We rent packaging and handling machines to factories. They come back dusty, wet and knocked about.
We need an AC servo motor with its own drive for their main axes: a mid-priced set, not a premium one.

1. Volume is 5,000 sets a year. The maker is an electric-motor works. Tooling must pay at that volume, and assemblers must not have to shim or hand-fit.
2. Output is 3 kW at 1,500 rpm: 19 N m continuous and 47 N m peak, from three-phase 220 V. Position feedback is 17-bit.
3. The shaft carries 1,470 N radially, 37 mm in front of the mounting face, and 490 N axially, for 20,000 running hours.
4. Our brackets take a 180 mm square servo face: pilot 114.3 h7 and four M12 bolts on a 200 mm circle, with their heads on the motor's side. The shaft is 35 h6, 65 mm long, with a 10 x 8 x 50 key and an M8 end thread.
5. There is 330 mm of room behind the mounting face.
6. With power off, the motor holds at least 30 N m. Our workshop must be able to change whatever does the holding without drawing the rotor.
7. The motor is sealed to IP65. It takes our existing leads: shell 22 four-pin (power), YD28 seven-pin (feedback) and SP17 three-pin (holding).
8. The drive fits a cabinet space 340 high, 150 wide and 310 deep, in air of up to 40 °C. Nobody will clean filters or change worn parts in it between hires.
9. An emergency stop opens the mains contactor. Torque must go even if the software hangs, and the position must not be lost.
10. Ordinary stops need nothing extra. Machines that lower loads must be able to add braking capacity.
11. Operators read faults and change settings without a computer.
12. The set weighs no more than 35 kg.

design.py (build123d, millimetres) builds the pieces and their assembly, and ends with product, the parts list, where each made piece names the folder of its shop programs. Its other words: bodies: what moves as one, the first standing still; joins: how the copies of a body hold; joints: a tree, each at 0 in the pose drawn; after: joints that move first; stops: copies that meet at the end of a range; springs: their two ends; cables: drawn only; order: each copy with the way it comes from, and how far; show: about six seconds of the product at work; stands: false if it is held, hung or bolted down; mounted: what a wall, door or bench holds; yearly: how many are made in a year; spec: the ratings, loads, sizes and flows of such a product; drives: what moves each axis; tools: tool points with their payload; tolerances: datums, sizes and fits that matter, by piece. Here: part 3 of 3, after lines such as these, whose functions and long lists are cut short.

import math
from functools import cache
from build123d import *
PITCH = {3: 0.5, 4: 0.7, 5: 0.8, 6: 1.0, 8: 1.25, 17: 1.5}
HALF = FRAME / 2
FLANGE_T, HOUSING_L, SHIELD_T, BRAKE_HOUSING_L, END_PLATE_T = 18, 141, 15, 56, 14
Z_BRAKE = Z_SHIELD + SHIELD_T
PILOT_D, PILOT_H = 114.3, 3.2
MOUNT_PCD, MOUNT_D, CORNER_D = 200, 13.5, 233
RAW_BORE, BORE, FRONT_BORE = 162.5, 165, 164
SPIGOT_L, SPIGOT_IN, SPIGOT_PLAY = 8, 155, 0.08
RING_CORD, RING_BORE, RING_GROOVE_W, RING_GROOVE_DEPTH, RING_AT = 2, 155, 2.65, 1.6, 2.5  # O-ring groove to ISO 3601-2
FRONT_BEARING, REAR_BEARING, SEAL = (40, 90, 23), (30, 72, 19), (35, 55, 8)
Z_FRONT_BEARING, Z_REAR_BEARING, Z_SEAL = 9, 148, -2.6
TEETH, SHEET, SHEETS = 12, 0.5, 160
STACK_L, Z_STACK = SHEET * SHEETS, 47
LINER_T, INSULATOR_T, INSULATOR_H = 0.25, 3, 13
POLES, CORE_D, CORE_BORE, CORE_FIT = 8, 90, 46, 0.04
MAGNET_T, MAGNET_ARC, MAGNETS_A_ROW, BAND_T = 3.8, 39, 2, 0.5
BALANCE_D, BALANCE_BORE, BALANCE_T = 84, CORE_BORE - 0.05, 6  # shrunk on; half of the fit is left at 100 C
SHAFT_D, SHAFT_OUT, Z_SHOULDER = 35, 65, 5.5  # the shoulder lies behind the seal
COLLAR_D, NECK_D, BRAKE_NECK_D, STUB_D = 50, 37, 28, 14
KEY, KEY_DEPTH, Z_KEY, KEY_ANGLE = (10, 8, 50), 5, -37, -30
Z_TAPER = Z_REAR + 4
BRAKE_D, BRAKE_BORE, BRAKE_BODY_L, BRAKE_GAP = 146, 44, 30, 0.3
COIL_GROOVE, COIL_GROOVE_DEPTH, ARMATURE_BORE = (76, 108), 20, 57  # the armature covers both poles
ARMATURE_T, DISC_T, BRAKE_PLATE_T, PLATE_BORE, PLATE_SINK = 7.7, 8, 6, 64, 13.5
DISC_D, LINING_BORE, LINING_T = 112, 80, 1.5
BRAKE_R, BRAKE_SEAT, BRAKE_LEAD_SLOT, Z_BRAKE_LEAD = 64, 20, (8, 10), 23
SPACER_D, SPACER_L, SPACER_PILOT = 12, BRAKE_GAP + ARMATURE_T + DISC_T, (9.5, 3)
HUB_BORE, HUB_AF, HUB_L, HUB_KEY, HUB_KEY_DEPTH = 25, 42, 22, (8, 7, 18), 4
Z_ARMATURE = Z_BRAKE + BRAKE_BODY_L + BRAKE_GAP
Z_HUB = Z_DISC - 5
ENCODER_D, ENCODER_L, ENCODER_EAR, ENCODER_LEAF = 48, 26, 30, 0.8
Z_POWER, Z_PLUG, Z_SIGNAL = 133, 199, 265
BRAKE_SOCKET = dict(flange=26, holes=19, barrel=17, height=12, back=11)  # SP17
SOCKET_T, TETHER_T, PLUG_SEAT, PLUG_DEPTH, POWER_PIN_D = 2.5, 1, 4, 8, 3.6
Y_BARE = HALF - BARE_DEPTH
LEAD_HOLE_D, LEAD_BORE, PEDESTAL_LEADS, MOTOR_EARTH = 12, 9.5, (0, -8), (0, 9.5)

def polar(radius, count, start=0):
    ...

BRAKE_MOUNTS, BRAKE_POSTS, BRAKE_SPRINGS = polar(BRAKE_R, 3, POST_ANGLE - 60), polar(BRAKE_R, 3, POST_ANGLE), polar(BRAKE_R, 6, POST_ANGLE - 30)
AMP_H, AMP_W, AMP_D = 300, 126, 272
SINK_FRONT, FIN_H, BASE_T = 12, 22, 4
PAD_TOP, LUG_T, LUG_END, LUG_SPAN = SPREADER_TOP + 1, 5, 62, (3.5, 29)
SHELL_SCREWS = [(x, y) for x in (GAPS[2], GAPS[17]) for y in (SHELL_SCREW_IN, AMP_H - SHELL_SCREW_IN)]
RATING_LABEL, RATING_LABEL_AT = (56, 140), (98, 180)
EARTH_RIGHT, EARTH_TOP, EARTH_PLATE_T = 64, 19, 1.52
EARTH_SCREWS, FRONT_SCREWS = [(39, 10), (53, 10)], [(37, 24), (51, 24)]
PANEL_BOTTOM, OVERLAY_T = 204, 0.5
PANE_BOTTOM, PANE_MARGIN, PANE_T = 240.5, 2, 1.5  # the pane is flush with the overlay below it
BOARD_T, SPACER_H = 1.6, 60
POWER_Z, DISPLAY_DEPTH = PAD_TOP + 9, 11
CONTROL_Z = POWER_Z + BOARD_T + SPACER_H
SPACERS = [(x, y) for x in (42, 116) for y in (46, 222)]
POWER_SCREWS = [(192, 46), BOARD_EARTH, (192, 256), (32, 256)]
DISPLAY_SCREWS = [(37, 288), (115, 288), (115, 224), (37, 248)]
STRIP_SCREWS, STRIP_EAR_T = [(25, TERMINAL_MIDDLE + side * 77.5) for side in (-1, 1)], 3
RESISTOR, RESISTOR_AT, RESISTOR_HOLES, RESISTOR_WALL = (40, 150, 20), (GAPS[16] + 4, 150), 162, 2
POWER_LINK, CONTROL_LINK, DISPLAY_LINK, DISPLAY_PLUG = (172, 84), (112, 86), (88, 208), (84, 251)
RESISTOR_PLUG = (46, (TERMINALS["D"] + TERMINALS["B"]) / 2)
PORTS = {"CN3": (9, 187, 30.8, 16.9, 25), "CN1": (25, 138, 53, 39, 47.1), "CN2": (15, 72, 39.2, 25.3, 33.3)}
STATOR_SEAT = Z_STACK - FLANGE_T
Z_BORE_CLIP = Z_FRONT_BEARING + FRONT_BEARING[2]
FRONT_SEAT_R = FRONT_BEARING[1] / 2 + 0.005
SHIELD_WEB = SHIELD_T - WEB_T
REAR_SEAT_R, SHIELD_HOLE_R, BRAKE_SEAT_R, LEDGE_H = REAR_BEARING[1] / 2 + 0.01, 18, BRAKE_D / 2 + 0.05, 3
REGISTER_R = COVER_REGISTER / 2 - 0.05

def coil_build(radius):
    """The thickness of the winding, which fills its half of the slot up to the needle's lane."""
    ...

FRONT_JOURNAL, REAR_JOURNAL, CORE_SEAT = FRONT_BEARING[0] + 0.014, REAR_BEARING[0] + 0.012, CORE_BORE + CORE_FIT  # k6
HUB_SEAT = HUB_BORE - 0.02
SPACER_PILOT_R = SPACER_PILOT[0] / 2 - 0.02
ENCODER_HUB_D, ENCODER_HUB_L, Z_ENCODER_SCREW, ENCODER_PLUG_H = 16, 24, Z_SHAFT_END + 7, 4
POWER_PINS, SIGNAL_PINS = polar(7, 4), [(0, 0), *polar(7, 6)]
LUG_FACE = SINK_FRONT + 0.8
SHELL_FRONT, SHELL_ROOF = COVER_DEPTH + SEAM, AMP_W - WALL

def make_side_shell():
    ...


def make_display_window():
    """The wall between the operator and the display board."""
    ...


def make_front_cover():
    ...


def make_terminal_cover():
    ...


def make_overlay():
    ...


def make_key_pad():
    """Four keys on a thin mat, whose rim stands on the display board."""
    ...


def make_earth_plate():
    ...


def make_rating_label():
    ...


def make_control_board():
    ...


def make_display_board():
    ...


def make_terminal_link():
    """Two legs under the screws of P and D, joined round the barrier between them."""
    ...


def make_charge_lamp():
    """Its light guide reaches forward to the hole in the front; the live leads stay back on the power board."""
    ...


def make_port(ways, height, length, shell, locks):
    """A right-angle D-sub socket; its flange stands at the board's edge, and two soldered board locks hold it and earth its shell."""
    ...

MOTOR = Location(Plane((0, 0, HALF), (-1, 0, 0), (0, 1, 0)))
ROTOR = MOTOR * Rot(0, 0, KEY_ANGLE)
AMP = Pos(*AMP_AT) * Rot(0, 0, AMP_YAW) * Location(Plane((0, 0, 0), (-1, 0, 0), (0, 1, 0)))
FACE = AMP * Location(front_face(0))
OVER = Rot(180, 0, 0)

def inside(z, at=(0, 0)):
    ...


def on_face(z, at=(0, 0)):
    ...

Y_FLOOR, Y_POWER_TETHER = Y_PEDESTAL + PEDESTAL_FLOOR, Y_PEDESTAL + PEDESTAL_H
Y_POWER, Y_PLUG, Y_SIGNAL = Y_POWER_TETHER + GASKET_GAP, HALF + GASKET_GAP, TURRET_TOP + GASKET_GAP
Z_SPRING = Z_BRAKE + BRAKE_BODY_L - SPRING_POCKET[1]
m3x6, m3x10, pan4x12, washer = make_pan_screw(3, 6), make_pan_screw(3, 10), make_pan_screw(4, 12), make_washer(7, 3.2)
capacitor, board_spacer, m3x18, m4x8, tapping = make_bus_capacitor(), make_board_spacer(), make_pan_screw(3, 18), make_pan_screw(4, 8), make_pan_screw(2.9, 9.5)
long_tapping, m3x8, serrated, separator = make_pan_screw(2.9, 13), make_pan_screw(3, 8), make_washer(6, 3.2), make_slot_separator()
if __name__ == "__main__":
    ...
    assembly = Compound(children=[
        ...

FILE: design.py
        inside(POWER_Z + BOARD_T) * make_terminal_link(),  # Terminal link-1
        inside(POWER_Z + BOARD_T) * make_charge_lamp(),  # Charge lamp-1
        *[inside(POWER_Z + BOARD_T + STRIP_EAR_T, p) * m3x10 for p in STRIP_SCREWS],  # Terminal strip screw
        *[inside(POWER_Z + BOARD_T, p) * m3x6 for p in POWER_SCREWS],  # Board screw
        *[inside(POWER_Z + BOARD_T, p) * board_spacer for p in SPACERS],  # Board spacer
        inside(CONTROL_Z) * make_control_board(),  # Control board-1
        *[inside(CONTROL_Z + BOARD_T, p) * m3x6 for p in SPACERS],  # Board screw
        inside(CONTROL_Z + BOARD_T) * make_port(*PORTS["CN1"]),  # Command socket-1
        inside(CONTROL_Z + BOARD_T) * make_port(*PORTS["CN2"]),  # Feedback socket-1
        inside(CONTROL_Z + BOARD_T) * make_port(*PORTS["CN3"]),  # Serial socket-1
        AMP * make_side_shell(),  # Side shell-1
        *[inside(FIN_H, p) * OVER * long_tapping for p in SHELL_SCREWS],  # Shell screw
        inside(AMP_W, RATING_LABEL_AT) * make_rating_label(),  # Rating label-1
        FACE * make_front_cover(),  # Front cover-1
        FACE * make_key_pad(),  # Key pad-1
        on_face(-DISPLAY_DEPTH - BOARD_T) * make_display_board(),  # Display board-1
        *[on_face(-DISPLAY_DEPTH - BOARD_T, p) * OVER * tapping for p in DISPLAY_SCREWS],  # Display screw
        on_face(OVERLAY_T - PANE_T) * make_display_window(),  # Display window-1
        FACE * make_overlay(),  # Overlay-1
        FACE * make_terminal_cover(),  # Terminal cover-1
        *[on_face(0, p) * m3x18 for p in FRONT_SCREWS],  # Front screw
        on_face(-LUG_FACE) * make_earth_plate(),  # Earth plate-1
        *[on_face(EARTH_PLATE_T - LUG_FACE, p) * m4x8 for p in EARTH_SCREWS],  # Earth screw
    ])


def copies(name, last, first=1):
    return [f"{name}-{k}" for k in range(first, last + 1)]


def spot(frame, *p):
    return [round(v, 3) for v in (frame * Pos(*p)).position]


def way(frame, *v):
    return [round(c, 5) for c in (frame * Pos(*v)).position - frame.position]


def put(names, direction=None, travel=0, **more):
    return {"put": [names] if isinstance(names, str) else names, **({"from": direction, "travel": travel} if direction else {}), **more}


def thread(d, start, end):
    return {"male": False, "d": d, "pitch": PITCH[d], "from": list(start), "to": list(end)}


def made(folder, material, finish, **more):
    return {"folder": folder, "material": material, "finish": finish, **more}


def bought(name, material, finish, grams, **more):
    return {"bought": name, "material": material, "finish": finish, "grams": grams, **more}


FRONT, REAR, TOP = [0, -1, 0], [0, 1, 0], [0, 0, 1]
BLACK, FILM = "black paint", "white plastic"
STATOR_STACK, ROTOR_STACK, COILS, MAGNETS = copies("Stator lamination", SHEETS), copies("Rotor lamination", SHEETS), copies("Stator coil", TEETH), copies("Magnet", POLES * MAGNETS_A_ROW)
POWER_SOCKET_NAME = "power socket, MIL-DTL-5015 shell 22, 4 pins, 46 A 500 V"
SIGNAL_SOCKET_NAME = "encoder socket YD28, 7 pins"
BRAKE_SOCKET_NAME = "brake connector SP17 with plug, 3 pins, 10 A"
ENCODER_NAME = "absolute encoder, 17 bit, RS485 at 2.5 Mbit/s, 5 V, 9 mm taper, with plug and leaf mount for 0.5 of end play each way"

MOTOR_PIECES = {
    "Front flange": made("front_flange", "aluminium A356", "aluminium", inside=BLACK),  # powder coated black but for its turned faces
    "Stator housing": made("stator_housing", "aluminium 6063-T6", BLACK),
    "Rear shield": made("rear_shield", "aluminium A356", BLACK),
    "Brake housing": made("brake_housing", "aluminium 6063-T6", BLACK),
    "End plate": made("end_plate", "aluminium A356", BLACK),
    "Encoder cover": made("encoder_cover", "aluminium A380", BLACK),
    "Pedestal": made("pedestal", "aluminium A380", BLACK),
    "Stator lamination": made("stator_lamination", "electrical steel M400-50A", "steel"),
    "Rotor lamination": made("rotor_lamination", "electrical steel M400-50A", "steel"),
    "End insulator": made("end_insulator", "PBT-GF30 V0", "#e4dcc0 plastic"),
    "Shaft": made("shaft", "steel C45", "steel"),
    "Balance ring": made("balance_ring", "aluminium 6061-T6", "aluminium"),
    "Brake body": made("brake_body", "mild steel S235", "zinc steel"),
    "Brake armature": made("brake_armature", "mild steel S235", "zinc steel"),
    "Brake plate": made("brake_plate", "mild steel S235", "zinc steel"),
    "Friction disc": made("friction_disc", "bakelite", "#5a4632 plastic"),  # a phenolic friction compound with fibre, whose friction on steel is 0.35 or more
    "Brake hub": made("brake_hub", "sintered steel", "steel"),
    "Brake spacer": made("brake_spacer", "free-cutting steel 11SMnPb30", "zinc steel"),
    "Brake spring": made("brake_spring", "spring steel", "steel"),
    "Cover gasket": made("cover_gasket", "rubber NBR", "black rubber"),
    "Pedestal gasket": made("pedestal_gasket", "rubber NBR", "black rubber"),
    "Brake socket gasket": made("plug_gasket", "rubber NBR", "black rubber"),
    "Nameplate": made("nameplate", "PET", FILM),
    "Round sticker": made("sticker", "PET", FILM),
    "Brake label": made("brake_label", "PET", FILM),
    # Slot paper, wire and tape are bought as stock; the maker cuts, winds and pots them
    "Slot liner": bought("aramid slot paper 0.25, class F", "aramid paper", "#e8dcb0 plastic", 1.4),
    "Slot separator": bought("aramid slot paper 0.25, class F, folded double", "aramid paper", "#e8dcb0 plastic", 1.3),
    "Stator coil": bought("enamelled copper wire 1.18, class F, 2 x 28 turns", "copper", "copper", 125),
    "Magnet": bought("NdFeB arc magnet N38SH, nickel plated", "NdFeB", "nickel", 36),
    "Magnet band": bought("glass banding tape, resin impregnated", "glass fibre", "#d8d0a0 plastic", 22),
    "Brake coil": bought("brake coil, enamelled copper wire, potted, 24 V 35 W", "copper", "copper", 480),
    "Front bearing inner ring": bought("ball bearing 6308-2RS, 40 x 90 x 23", "bearing steel 100Cr6", "steel", 160),
    "Front bearing outer ring": bought("ball bearing 6308-2RS, 40 x 90 x 23", "bearing steel 100Cr6", "steel", 470),
    "Rear bearing inner ring": bought("ball bearing 6306-2RS, 30 x 72 x 19", "bearing steel 100Cr6", "steel", 85),
    "Rear bearing outer ring": bought("ball bearing 6306-2RS, 30 x 72 x 19", "bearing steel 100Cr6", "steel", 265),
    "Wave washer": bought("wave spring washer 71 x 61 x 0.5, free height 4", "spring steel", "blackened steel", 5),
    "Bore circlip": bought("circlip DIN 472 90 x 3", "spring steel", "blackened steel", 38, flexible=True),
    "Shaft circlip": bought("circlip DIN 471 40 x 1.75", "spring steel", "blackened steel", 6, flexible=True),
    "Hub circlip": bought("circlip DIN 471 25 x 1.2", "spring steel", "blackened steel", 2, flexible=True),
    "Oil seal": bought("radial shaft seal 35 x 55 x 8, NBR", "rubber NBR", "black rubber", 17),
    "O-ring": {"bought": f"ORING {RING_BORE}x{RING_CORD}", "material": "rubber NBR"},
    "Shaft key": bought("parallel key DIN 6885 A 10 x 8 x 50", "steel C45", "steel", 30),
    "Hub key": bought("parallel key DIN 6885 A 8 x 7 x 18", "steel C45", "steel", 7),
    "Encoder body": bought(ENCODER_NAME, "aluminium", "black plastic", 70),
    "Encoder hub": bought(ENCODER_NAME, "stainless steel 303", "steel", 25),
    "Power socket": bought(POWER_SOCKET_NAME, "aluminium", BLACK, 32),
    "Power contact": bought(POWER_SOCKET_NAME, "brass", "chrome", 1.7),
    "Encoder socket": bought(SIGNAL_SOCKET_NAME, "aluminium", BLACK, 25),
    "Encoder contact": bought(SIGNAL_SOCKET_NAME, "brass", "chrome", 0.4),
    # The brake connector is one unit that parts at its coupling ring, whose thread is taken at the barrel's size
    "Brake socket": bought(BRAKE_SOCKET_NAME, "PA6", "black plastic", 6, threads=[{**thread(BRAKE_SOCKET["barrel"], (0, 0, PLUG_SEAT), (0, 0, BRAKE_SOCKET["height"] - 1)), "male": True}]),
    "Brake plug": bought(BRAKE_SOCKET_NAME, "PA6", "black plastic", 14, threads=[thread(BRAKE_SOCKET["barrel"], (0, 0, 0), (0, 0, PLUG_DEPTH))]),
    # The tether plate of each cap is its socket's gasket.
    "Power dust cap": bought("tethered dust cap for shell 22", "TPE", "black rubber", 8),
    "Encoder dust cap": bought("tethered dust cap for YD28", "TPE", "black rubber", 6),
    "Lead bush": bought("cable bush for a 12 hole, bore 9.5, silicone", "silicone", "black rubber", 0.5),
    "Earth lug": bought("ring terminal M4, 2.5 mm2", "copper", "tin", 1),
    "Flange screw, thread lock": {"bought": "ISO4762 M6x20", "finish": "blackened steel"},
    "Shield screw, thread lock": {"bought": "ISO4762 M6x20", "finish": "blackened steel"},
    "Brake screw, thread lock": {"bought": "ISO4762 M6x20", "finish": "blackened steel"},
    "Tie screw, thread lock": {"bought": "ISO4762 M6x90", "finish": "blackened steel"},
    "Brake plate screw, thread lock": {"bought": "ISO10642 M6x40"},
    "Encoder cover screw, thread lock": {"bought": "ISO10642 M4x12"},
    "Encoder centre screw, thread lock": {"bought": "ISO4762 M4x16"},
    "Encoder mount screw, thread lock": {"bought": "ISO7045 M3x6"},
    "Motor earth screw": {"bought": "ISO7045 M4x8"},
    "Earth spring washer": {"bought": "DIN137 M4"},
    "Pedestal screw, thread lock": {"bought": "ISO7045 M4x12"},
    "Socket screw, thread lock": {"bought": "ISO7045 M3x8"},
    "Socket washer": {"bought": "ISO7089 M3"},
    # These washers bite through the power socket's coat, and their screws bond its shell to the pedestal.
    "Serrated washer": bought("serrated lock washer DIN 6798 A 3.2", "spring steel", "zinc steel", 0.1),
    "Power socket screw": {"bought": "ISO7045 M3x10"},
}

MOTOR_JOINS = [
    *[[a, b, "glue"] for stack in (STATOR_STACK, ROTOR_STACK) for a, b in zip(stack, stack[1:])],  # bonding varnish
    *[[sheet, "Stator housing-1", "press"] for sheet in STATOR_STACK],  # the housing is heated and shrunk on
    # The balance rings go on hot
    *[[name, "Shaft-1", "press"] for name in (*ROTOR_STACK, *copies("Balance ring", 2), "Front bearing inner ring-1", "Rear bearing inner ring-1")],
    *[[name, STATOR_STACK[SHEETS // 2], "glue"] for name in copies("Slot liner", TEETH)],  # impregnating resin bonds liners and coils to the whole stack
    *[[f"Slot separator-{k}", f"Slot liner-{k}", "glue"] for k in range(1, TEETH + 1)],
    ["End insulator-1", STATOR_STACK[0], "glue"], ["End insulator-2", STATOR_STACK[-1], "glue"],
    *[[name, "End insulator-2", "glue"] for name in COILS],
    *[[name, ROTOR_STACK[(2 * (k // POLES) + 1) * SHEETS // (2 * MAGNETS_A_ROW)], "glue"] for k, name in enumerate(MAGNETS)],
    ["Magnet band-1", "Magnet-1", "glue"],  # the band is bonded to all magnets, and each magnet to all sheets under it
    ["Shaft key-1", "Shaft-1", "press"],
    ["Oil seal-1", "Front flange-1", "press"], ["Lead bush-1", "Stator housing-1", "press"],
    ["Brake coil-1", "Brake body-1", "glue"],  # potting resin
    ["Nameplate-1", "Stator housing-1", "glue"], ["Round sticker-1", "Stator housing-1", "glue"], ["Brake label-1", "Brake housing-1", "glue"],
]

MOTOR_ORDER = [
    {"group": "wound stator", "steps": [
        put(STATOR_STACK[0]), *[put(sheet, REAR, 5) for sheet in STATOR_STACK[1:]],
        put("End insulator-1", FRONT, 20), put("End insulator-2", REAR, 20), put(copies("Slot liner", TEETH), REAR, 100), put(COILS, in_place="wound"),
        put(copies("Slot separator", TEETH), REAR, 110)]},
    {"group": "housed stator", "steps": [put("Stator housing-1"), put("@wound stator", REAR, 140), put("Lead bush-1", TOP, 15)]},

    {"group": "rotor", "steps": [
        put("Shaft-1"), put("Balance ring-1", REAR, 230), *[put(sheet, REAR, 220) for sheet in ROTOR_STACK[:SHEETS // 2]], put(MAGNETS[:POLES], REAR, 50),
        *[put(sheet, REAR, 220) for sheet in ROTOR_STACK[SHEETS // 2:]], put(MAGNETS[POLES:], REAR, 50), put("Balance ring-2", REAR, 140), put("Magnet band-1", in_place="wound"),
        put(["Rear bearing inner ring-1", "Rear bearing outer ring-1"], REAR, 120)]},
    put("Front flange-1"),
    put(["Front bearing inner ring-1", "Front bearing outer ring-1"], REAR, 40), put("Bore circlip-1", REAR, 15),
    put("@rotor", REAR, 110), put("Shaft circlip-1", FRONT, 80), put("Oil seal-1", FRONT, 80),
    put("O-ring-1", REAR, 15), put("@housed stator", REAR, 250), put(copies("Flange screw, thread lock", 8), FRONT, 35),
    {"group": "shield", "steps": [put("Rear shield-1"), put("O-ring-2", FRONT, 15), put("O-ring-3", REAR, 15), put("Wave washer-1", FRONT, 30)]},
    put("@shield", REAR, 120), put(copies("Shield screw, thread lock", 4), REAR, 35),
    {"group": "brake", "steps": [
        put("Brake body-1"), put("Brake coil-1", REAR, 25), put(copies("Brake spacer", 3), REAR, 10), put(copies("Brake spring", 6), REAR, 30), put("Brake armature-1", REAR, 25),
        put("Friction disc-1", REAR, 20), put("Brake plate-1", REAR, 15), put(copies("Brake plate screw, thread lock", 3), REAR, 45)]},
    put("Hub key-1", way(ROTOR, 1, 0, 0), 12), put("@brake", REAR, 95), put(copies("Brake screw, thread lock", 3), REAR, 70),
    put("Brake hub-1", REAR, 60), put("Hub circlip-1", REAR, 40),
    put("Brake housing-1", REAR, 95),
    {"group": "end", "steps": [put("End plate-1"), put("O-ring-4", FRONT, 15)]},
    put("@end", REAR, 45), put(copies("Tie screw, thread lock", 4), REAR, 100),
    put(["Encoder body-1", "Encoder hub-1"], REAR, 25), put("Encoder centre screw, thread lock-1", REAR, 30), put(copies("Encoder mount screw, thread lock", 2), REAR, 40),
    put("Cover gasket-1", REAR, 40), put("Encoder cover-1", REAR, 40), put(copies("Encoder cover screw, thread lock", 4), REAR, 20),
    put("Earth lug-1", TOP, 15), put("Earth spring washer-1", TOP, 15), put("Motor earth screw-1", TOP, 20),
    put(["Pedestal gasket-1", "Brake socket gasket-1", "Encoder dust cap-1"], TOP, 70), put("Pedestal-1", TOP, 20),
    put(copies("Pedestal screw, thread lock", 4), TOP, 50), put("Power dust cap-1", TOP, 70),
    put(["Power socket-1", *copies("Power contact", 4)], TOP, 15), put(["Encoder socket-1", *copies("Encoder contact", 7)], TOP, 15), put("Brake socket-1", TOP, 10),
    put(copies("Serrated washer", 4), TOP, 30), put(copies("Socket washer", 8), TOP, 30), put([*copies("Power socket screw", 4), *copies("Socket screw, thread lock", 8)], TOP, 30),
    put("Brake plug-1", TOP, 15), put(["Nameplate-1", "Round sticker-1", "Brake label-1"], TOP, 70),
    put("Shaft key-1", way(ROTOR, 1, 0, 0), 12),
]

SIDE, FINWARD, OUTWARD = way(AMP, 0, 0, 1), way(AMP, 0, 0, -1), way(AMP, -1, 0, 0)
INWARD, CASE = way(AMP, 1, 0, 0), "#2c2c2e plastic"
SIGNAL_SOCKETS = ["Command socket-1", "Feedback socket-1", "Serial socket-1"]
RESISTOR_NAME = "braking resistor in aluminium case, 30 ohm 100 W, with built-in thermal fuse"
STRIP_NAME = "barrier terminal strip with mounting ears and one link, 11 poles, 12.7 mm, M4, 600 V 40 A"
ON_POWER_BOARD, UNDER_POWER_BOARD = ["Terminal strip-1", "Charge lamp-1", *copies("Bus capacitor", 4)], ["Power module-1", "Rectifier-1", "Chopper transistor-1"]

AMP_PIECES = {
    "Heat sink": made("heat_sink", "aluminium A380", "aluminium"),
    "Side shell": made("side_shell", "PC-ABS V0", CASE),
    "Front cover": made("front_cover", "PC-ABS V0", CASE),
    "Terminal cover": made("terminal_cover", "PC-ABS V0", "#121214 plastic"),
    "Display window": made("display_window", "PC V0", "#0c0a0c plastic"),  # smoked sheet, through which digits and lamps shine
    "Overlay": made("overlay", "PET", "#0c0a0c plastic"),
    "Key pad": made("key_pad", "silicone", "#77747c plastic"),
    "Earth plate": made("earth_plate", "steel DC01", "black nickel"),
    "Insulating sheet": made("insulating_sheet", "PC V0", "#202020 plastic"),
    "Rating label": made("rating_label", "PET", FILM),
    "Power board": made("power_board", "FR4", "green plastic"),
    "Control board": made("control_board", "FR4", "green plastic"),
    "Display board": made("display_board", "FR4", "green plastic"),
    # Module, rectifier, chopper and resistor lie on thermal paste, which isn't drawn
    "Power module": bought("intelligent power module FNB35060T, 600 V 50 A", "epoxy", "black plastic", 15),
    "Rectifier": bought("three-phase bridge rectifier GUO40-08NO1, 800 V 40 A", "epoxy", "black plastic", 9),
    "Chopper transistor": bought("IGBT FGAF40N60SMD, 600 V 40 A, insulated TO-3PF", "epoxy", "black plastic", 7),
    "Braking resistor case": bought(RESISTOR_NAME, "aluminium", "aluminium", 90),
    "Braking resistor": bought(RESISTOR_NAME, "ceramic", "white plastic", 140),
    "Bus capacitor": bought("snap-in electrolytic capacitor 560 uF 450 V, 30 x 50", "aluminium", "#16181c plastic", 50),
    "Terminal strip": bought(STRIP_NAME, "PA6", "black plastic", 110),
    "Terminal link": bought(STRIP_NAME, "brass", "tin", 3),
    "Charge lamp": bought("red LED in a right-angle holder, with a 5 mm light guide", "PC V0", "#c03028 plastic", 0.7),
    "Command socket": bought("D-sub socket, 25 ways, right angle, with board locks", "steel", "nickel", 16),
    "Feedback socket": bought("D-sub socket, 15 ways, right angle, with board locks", "steel", "nickel", 12),
    "Serial socket": bought("D-sub socket, 9 ways, right angle, with board locks", "steel", "nickel", 9),
    "Board spacer": bought("hexagon spacer M3 x 60, male and female", "brass", "brass", 12,
                           threads=[{**thread(3, (0, 0, 0), (0, 0, -6)), "male": True}, thread(3, (0, 0, SPACER_H), (0, 0, SPACER_H - 8))]),
    "Module screw": {"bought": "ISO7045 M3x10"},
    "Terminal strip screw": {"bought": "ISO7045 M3x10"},
    "Resistor screw": {"bought": "ISO7045 M3x6"},
    "Board screw": {"bought": "ISO7045 M3x6"},
    "Shell screw": {"bought": "TAPPING 2.9x13", "finish": "brass"},
    "Display screw": {"bought": "TAPPING 2.9x9.5"},
    "Front screw": {"bought": "ISO7045 M3x18", "finish": "blackened steel"},
    "Earth screw": {"bought": "ISO7045 M4x8", "finish": "blackened steel"},
}

AMP_JOINS = [
    *[[name, "Power board-1", "solder"] for name in ON_POWER_BOARD + UNDER_POWER_BOARD],
    *[[name, "Control board-1", "solder"] for name in SIGNAL_SOCKETS],
    ["Insulating sheet-1", "Heat sink-1", "glue"], ["Display window-1", "Front cover-1", "glue"], ["Overlay-1", "Front cover-1", "glue"], ["Rating label-1", "Side shell-1", "glue"],
    # The heat sink and the two front screws keep the front cover from sliding off its side hooks; the terminal cover pulls off by hand.
    ["Front cover-1", "Side shell-1", "snap"], ["Terminal cover-1", "Front cover-1", "snap"],
]

AMP_ORDER = [
    {"group": "power stage", "steps": [put("Power board-1"), put([*ON_POWER_BOARD, "Terminal link-1"], SIDE, 10), put(UNDER_POWER_BOARD, FINWARD, 10)]},
    {"group": "controller", "steps": [put("Control board-1"), put(SIGNAL_SOCKETS, SIDE, 10)]},
    {"group": "front", "steps": [put("Front cover-1"), put("Display window-1", OUTWARD, 10), put("Overlay-1", OUTWARD, 10), put("Key pad-1", INWARD, 50), put("Display board-1", INWARD, 40),
                                 put(copies("Display screw", 4), INWARD, 45)]},
    put("Heat sink-1", SIDE, 100), put("Insulating sheet-1", SIDE, 110),
    put(["Braking resistor case-1", "Braking resistor-1"], SIDE, 110), put(copies("Resistor screw", 2), SIDE, 110),
    put("@power stage", SIDE, 110), put([*copies("Module screw", 4), *copies("Terminal strip screw", 2), *copies("Board screw", 4), *copies("Board spacer", 4)], SIDE, 110),
    put("@controller", SIDE, 40), put(copies("Board screw", 8, 5), SIDE, 30),
    put("Side shell-1", SIDE, 110), put(copies("Shell screw", 4), FINWARD, 33),
    put("@front", OUTWARD, 50), put(copies("Front screw", 2), OUTWARD, 25), put("Earth plate-1", OUTWARD, 20), put(copies("Earth screw", 2), OUTWARD, 25),
    put("Terminal cover-1", OUTWARD, 20), put("Rating label-1", SIDE, 10),
]


def cable(frame, d, finish, *stations):
    """stations: a point and the direction there, each."""
    return {"d": d, "finish": finish, "through": [["frame", spot(frame, *at), way(frame, *Vector(heading).normalized())] for at, heading in stations]}


def over_coil(angle, radius, z=None):
    """A point behind the rear winding head, or on it."""
    return (*polar(radius, 1, angle)[0], z or Z_STACK + STACK_L + INSULATOR_T + coil_build(radius))


def winding_link(start, end, radius):
    """Carries the winding on from the coil at one angle to the coil at another."""
    def round_at(angle, rise):
        return (*polar(math.copysign(1, end - start), 1, angle + 90)[0], rise)

    between = [start + (end - start) * share for share in (0.3, 0.7)]
    return cable(MOTOR, 1.8, "copper", (over_coil(start, radius), round_at(start, 0.7)), *[(over_coil(a, radius, Z_LINKS), round_at(a, 0)) for a in between],
                 (over_coil(end, radius), round_at(end, -0.7)))


def pedestal_loop(pin):
    """From a power contact, three quarters of a turn round the pedestal's inside: slack enough to lift the socket clear of its screws and contacts."""
    (u, v), start = POWER_PINS[pin], 90 * pin
    turn = [(polar(PEDESTAL_LOOP, 1, start + 90 * k)[0], polar(1, 1, start + 90 * k + 90)[0], Y_CONTACTS - 2.5 - 4 * k) for k in (1, 2, 3)]
    return [((u, Y_CONTACTS, Z_POWER - v), DOWN), *[((x, y, Z_POWER - z), (dx, -0.2, -dz)) for (x, z), (dx, dz), y in turn]]


def brake_lead(x, reach, colour):
    """A hairpin between brake and housing gives the slack that lets the lead be drawn through its hole before the housing goes on."""
    r, z = (BRAKE_D + BORE) / 4, Z_BRAKE + Z_BRAKE_LEAD
    hairpin = [((*polar(r, 1, a)[0], z + dz), (*polar(turn, 1, a - 90)[0], abs(turn) - 1)) for a, dz, turn in ((65, reach, 1), (25 - reach, 0, 0), (65, -reach, -1))]
    return cable(MOTOR, 1.8, colour, ((x, Y_PLUG - 4, Z_PLUG + x), DOWN), *hairpin, ((x, BRAKE_D / 2 - 2, z), DOWN), ((x, COIL_GROOVE[1] / 2 - 0.1, z), DOWN))


DOWN, Z_LINKS, Z_LEADS, Y_CONTACTS = (0, -1, 0), Z_STACK + STACK_L + 14.5, Z_POWER - PEDESTAL_LEADS[1], Y_POWER - 9
PHASES = [(60, 57, 0, 3, "red rubber"), (90, 62, 2, 0, "yellow rubber"), (120, 67, 3, -3, "blue rubber")]  # first coil, radius of the links, pin, lane
BOARD_TOP, CONTROL_TOP, Z_CROSSING, SERVICE_LOOP, PEDESTAL_LOOP = POWER_Z + BOARD_T, CONTROL_Z + BOARD_T, POWER_Z + 34, 40, 12
CABLES = [
    *[cable(MOTOR, 3, colour, *pedestal_loop(pin), ((lane, Y_FLOOR - 2, Z_LEADS), DOWN), ((lane, BORE / 2, Z_LEADS + 0.5), (0, -1, 0.15)),
            ((2 * lane, 73, Z_LEADS + 2), (lane / 3, -1, 0)), (over_coil(angle, 62), (lane / 3, -0.9 if lane == 0 else -0.6, -0.6))) for angle, _, pin, lane, colour in PHASES],
    *[winding_link(angle + 90 * k + 4, angle + 90 * k + 86, radius) for angle, radius, *_ in PHASES for k in range(3)],  # four coils in series a phase
    *[winding_link(angle + 273, angle + 297, 57) for angle, *_ in PHASES[:2]],  # star point
    cable(MOTOR, 3, "green rubber", *pedestal_loop(1), ((0, Y_BARE + 7, Z_POWER - MOTOR_EARTH[1] + 6.5), DOWN)),
    brake_lead(1.2, 8, "red rubber"), brake_lead(-1.2, 5, "black rubber"),
    cable(MOTOR, 4.5, "black rubber", ((0, Y_SIGNAL - 9, Z_SIGNAL), DOWN), ((8, 50, Z_SIGNAL), (0.6, -1, 0)),  # its turn round the encoder lets the cover lift off
          *[((*polar(SERVICE_LOOP, 1, a)[0], Z_SIGNAL), (*polar(1, 1, a - 90)[0], 0)) for a in (20, -40, -100, -160, -230)], ((0, ENCODER_D / 2 + ENCODER_PLUG_H, Z_SIGNAL), (0.3, -1, 0))),
    cable(AMP, 1, "grey plastic", ((*POWER_LINK, BOARD_TOP), (0, 0, 1)), ((POWER_LINK[0] - 12, POWER_LINK[1], CONTROL_Z), (-0.5, 0, 1)),
          ((CONTROL_LINK[0] + 14, CONTROL_LINK[1], SHELL_ROOF - 3), (-1, 0, 0)), ((*CONTROL_LINK, CONTROL_TOP), (0, 0, -1))),
    cable(AMP, 1, "grey plastic", ((*DISPLAY_LINK, CONTROL_TOP), (0, 0, 1)), ((DISPLAY_LINK[0], DISPLAY_LINK[1] + 12, SHELL_ROOF - 4), (0, 1, 0)),
          ((DISPLAY_LINK[0] - 4, DISPLAY_PLUG[1] + 22, CONTROL_Z), (-1, 0.3, -0.4)),  # slack to take the front off
          ((36, DISPLAY_PLUG[1], DISPLAY_PLUG[0] + 2), (-1, 0, -0.3)), ((DISPLAY_DEPTH + BOARD_T, DISPLAY_PLUG[1], DISPLAY_PLUG[0]), (-1, 0, 0))),
    *[cable(AMP, 2.6, "white rubber", ((RESISTOR_AT[0] + 2 * side, RESISTOR_AT[1] - RESISTOR[1] / 2, PAD_TOP + RESISTOR[2] / 2), DOWN), ((RESISTOR_AT[0] - 8, 56 - side, Z_CROSSING - 12), (-0.6, 0, 1)),
            ((180, 58 - side, Z_CROSSING), (-1, 0, 0)), ((RESISTOR_PLUG[0] + 22, RESISTOR_PLUG[1] - side, Z_CROSSING), (-1, 0, 0)),
            ((RESISTOR_PLUG[0], RESISTOR_PLUG[1] - side, BOARD_TOP), (0, 0, -1))) for side in (2.85, -2.85)],
]

GENERAL = "ISO 2768-mK"
# The five lengths from the front bearing's shoulder to the encoder's seat and the shaft's own add up to 0.35 each way, with the taper's gauge 0.4.
# Spacer, armature and disc give the brake's gap 0.08 each way.
LENGTH_BAND, SHAFT_BAND, SPACER_BAND, GROUND_BAND, DISC_BAND = 0.05, 0.1, 0.03, 0.02, 0.03


def fit(d, z, size, **more):
    return {"at": [-d / 2, 0, z], "size": size, **more}


def placed(r, z, band):
    return {"at": [-r, 0, z], "place": band}


def drawing(datums, *features):
    return {"general": GENERAL, **({"datums": [[-r, 0, z] for r, z in datums]} if datums else {}), "features": list(features)}


JOINT_R, SPIGOT_D = HALF - 4, BORE - SPIGOT_PLAY
TOLERANCES = {
    "Front flange": drawing([(JOINT_R, FLANGE_T), ((FRONT_BORE - SPIGOT_PLAY) / 2, FLANGE_T + 1)], fit(FRONT_BORE - SPIGOT_PLAY, FLANGE_T + 1, "h7"),
                            fit(PILOT_D, -PILOT_H / 2, "h7", position=0.05), fit(2 * FRONT_SEAT_R, Z_FRONT_BEARING + 10, "JS7", position=0.03, ra=1.6), fit(SEAL[1], 2, "H8"),
                            placed(FRONT_SEAT_R - 3, Z_FRONT_BEARING, LENGTH_BAND)),
    "Stator housing": drawing([(JOINT_R, 0), (BORE / 2, STATOR_SEAT + STACK_L / 2)], fit(BORE, STATOR_SEAT + STACK_L / 2, "JS7"), fit(FRONT_BORE, STATOR_SEAT / 2, "H7", position=0.03),
                              placed(JOINT_R, HOUSING_L, LENGTH_BAND)),
    "Rear shield": drawing([(JOINT_R, 0), (SPIGOT_D / 2, -1)], fit(SPIGOT_D, -1, "h7"), fit(SPIGOT_D, SHIELD_T + 1, "h7", position=0.05),
                           fit(2 * REAR_SEAT_R, 0, "JS7", position=0.03, ra=1.6), fit(2 * BRAKE_SEAT_R, SHIELD_T + 1, "H8"),
                           placed(JOINT_R, SHIELD_T, LENGTH_BAND), placed(REAR_SEAT_R - 3, SHIELD_WEB, LENGTH_BAND)),
    "Brake housing": drawing([(JOINT_R, 0), (BORE / 2, BRAKE_HOUSING_L / 2)], fit(BORE, BRAKE_HOUSING_L / 2, "H7"), placed(JOINT_R, BRAKE_HOUSING_L, LENGTH_BAND)),
    "End plate": drawing([(JOINT_R, 0), (SPIGOT_D / 2, -1)], fit(SPIGOT_D, -1, "h7"), fit(2 * REGISTER_R, END_PLATE_T + 1, "h8"), placed(ENCODER_EAR + 8, END_PLATE_T, LENGTH_BAND)),
    "Balance ring": drawing([], fit(BALANCE_BORE, BALANCE_T / 2, "JS7")),
    "Shaft": drawing([(COLLAR_D / 2 - 2, Z_BORE_CLIP), (FRONT_JOURNAL / 2, Z_FRONT_BEARING + 10)], fit(SHAFT_D, Z_KEY, "h6", ra=0.4),
                     fit(FRONT_JOURNAL, Z_FRONT_BEARING + 10, "js5", ra=0.4), fit(REAR_JOURNAL, Z_REAR_BEARING + 10, "js5", ra=0.4),
                     fit(CORE_SEAT, Z_STACK + STACK_L / 2, "js6"), fit(HUB_SEAT, Z_HUB + HUB_L / 2, "js7"),
                     placed(NECK_D / 2 - 2, Z_REAR_BEARING, SHAFT_BAND), placed(STUB_D / 2 - 1.5, Z_TAPER - 1, SHAFT_BAND)),
    "Brake body": drawing([], fit(BRAKE_D, BRAKE_BODY_L / 4, "h8")),
    "Brake hub": drawing([], fit(HUB_BORE, HUB_L / 2, "H7")),
    "Brake spacer": drawing([(SPACER_D / 2 - 0.6, 0)], placed(SPACER_D / 2 - 1.5, SPACER_L, SPACER_BAND), fit(2 * SPACER_PILOT_R, -1, "h9")),
    "Brake armature": drawing([(DISC_D / 2 - 8, 0)], placed(DISC_D / 2 - 8, ARMATURE_T, GROUND_BAND)),
    "Friction disc": drawing([(DISC_D / 2 - 8, 0)], placed(DISC_D / 2 - 8, DISC_T, DISC_BAND)),
}

product = {
    "name": "AC servo motor with drive",
    "yearly": 5000,
    "pieces": {**MOTOR_PIECES, **AMP_PIECES},
    "bodies": {
        "frame": [],  # motor and amplifier are two units that stand apart; both stand still
        # The friction disc turns with the hub, and floats along it by the brake's gap
        "rotor": ["Shaft-1", "Shaft key-1", *ROTOR_STACK, *copies("Balance ring", 2), *MAGNETS, "Magnet band-1", "Front bearing inner ring-1", "Rear bearing inner ring-1",
                  "Shaft circlip-1", "Brake hub-1", "Hub key-1", "Hub circlip-1", "Friction disc-1", "Encoder hub-1", "Encoder centre screw, thread lock-1"],
        "armature": ["Brake armature-1"],
    },
    "joins": MOTOR_JOINS + AMP_JOINS,
    "joints": [
        {"name": "shaft", "type": "hinge", "on": "frame", "moves": "rotor", "at": spot(MOTOR, 0, 0, Z_FRONT_BEARING), "axis": FRONT, "after": {"brake release": BRAKE_GAP}},
        # Six springs press with 1280 N, which holds 43 N m at a friction of 0.35 and 34 at 0.28. The gap is 0.22 to 0.38 when new;
        # the hot coil pulls the armature off with about 2000 N up to a gap of 0.5.
        {"name": "brake release", "type": "slide", "on": "frame", "moves": "armature", "at": spot(MOTOR, 0, 0, Z_ARMATURE), "axis": FRONT, "range": [0, BRAKE_GAP]},
    ],
    "stops": [{"joint": "brake release", "at": 0, "between": ["Brake armature-1", "Friction disc-1"]},
              {"joint": "brake release", "at": BRAKE_GAP, "between": ["Brake armature-1", "Brake body-1"]}],
    "springs": [{"copy": f"Brake spring-{k + 1}", "from": ["frame", spot(MOTOR, *p, Z_SPRING)], "to": ["armature", spot(MOTOR, *p, Z_ARMATURE)]} for k, p in enumerate(BRAKE_SPRINGS)],
    "drives": [{"joint": "shaft", "by": ["Stator coil-1", "Magnet-1"], "rated": 19, "peak": 47, "speed": 1500 * 6, "brake": True}],
    "tools": [{"on": "Shaft-1", "at": spot(MOTOR, 0, 0, Z_KEY), "payload_kg": 150}],
    # Rails: three-phase 220 V, 12 A, at terminals R S T, behind the cabinet's breaker and contactor; earth at the heat sink's two screws.
    #   311 V bus, 11 A, from the 40 A rectifier through a 30 A fuse and the soft-start relay. Its bleeder lights the charge lamp, and leaves under 50 V after 4 minutes.
    #   Control power, 220 V, 0.1 A, at L1C L2C, ahead of the contactor, so that processor and encoder keep the position when it opens:
    #   15 V, 0.67 A, from the auxiliary module, for gates and relay; 5 V, 1 A, from its regulator, for sensors and control board;
    #   3.3 V, 0.2 A, for the processor; twice 5 V, 0.2 A, behind reinforced insulation, for the encoder and for the display, whose data pass an isolator of the same grade.
    # Motor, 12 A rated and 31 A peak: the 50 A power module, which trips at a crest of 67 A, terminals U V W, the 46 A power socket, three leads of 2.5 mm2 and an earth lead.
    # Brake, 24 V 1.5 A from the cabinet: its relay hangs on the 50 mA brake output of CN1; brake socket and two leads.
    # Encoder: RS-485, 5 V and the earthed screen at CN2; encoder socket and its screened cable. Two limit switches and a home switch: 24 V inputs of CN1.
    # Braking resistor, 12.7 A at 380 V: the 40 A chopper, a 23 A plug and two leads. The processor holds it to a mean of 30 W, and its thermal fuse opens if the chopper shorts.
    #   An axis that lowers loads takes the link off P D, and a resistor of 20 ohm or more at P B.
    # Stop button: its closed contact feeds the stop input of CN1. When it opens, a buffer cuts all six gates and the brake output, whatever the processor does.
    # Heat: the fins work without a fan. At 12 A and 6 kHz the module loses 50 W and the rectifier 21; in air of 40 C the module's seat reaches 94 C, and 106 C with the resistor's 30 W.
    # The cables between amplifier and motor are the cabinet builder's; the leads here end at the sockets.
    "cables": CABLES,
    "spec": {
        "grams": 31000,
        "volts": 220, "watts": 3000,  # at the shaft; the mains give about a tenth more
        "loads": [{"on": "Shaft-1", "newtons": 1470, "way": [0, 0, -1], "at": spot(MOTOR, 0, 0, Z_KEY)}, {"on": "Shaft-1", "newtons": 490, "way": REAR, "at": spot(MOTOR, 0, 0, -SHAFT_OUT)},
                  {"joint": "shaft", "newton_metres": 47}],
        "mates": [["Front flange-1", f"PCD {MOUNT_PCD}"], ["Shaft-1", "M8"]],
    },
    "tolerances": TOLERANCES,
    "order": MOTOR_ORDER + AMP_ORDER,
    "show": [{"move": {"brake release": BRAKE_GAP}, "seconds": 0.4}, {"move": {"shaft": 720}, "seconds": 2.2}, {"move": {"shaft": 630}, "seconds": 0.7},
             {"move": {"shaft": 540}, "seconds": 0.7}, {"move": {"shaft": 0}, "seconds": 1.6}, {"move": {"brake release": 0}, "seconds": 0.4}],
    # In use the flange is bolted to a machine and the heat sink to a cabinet's wall.
    "stands": False,
    "mounted": ["Front flange-1", "Heat sink-1"],
}
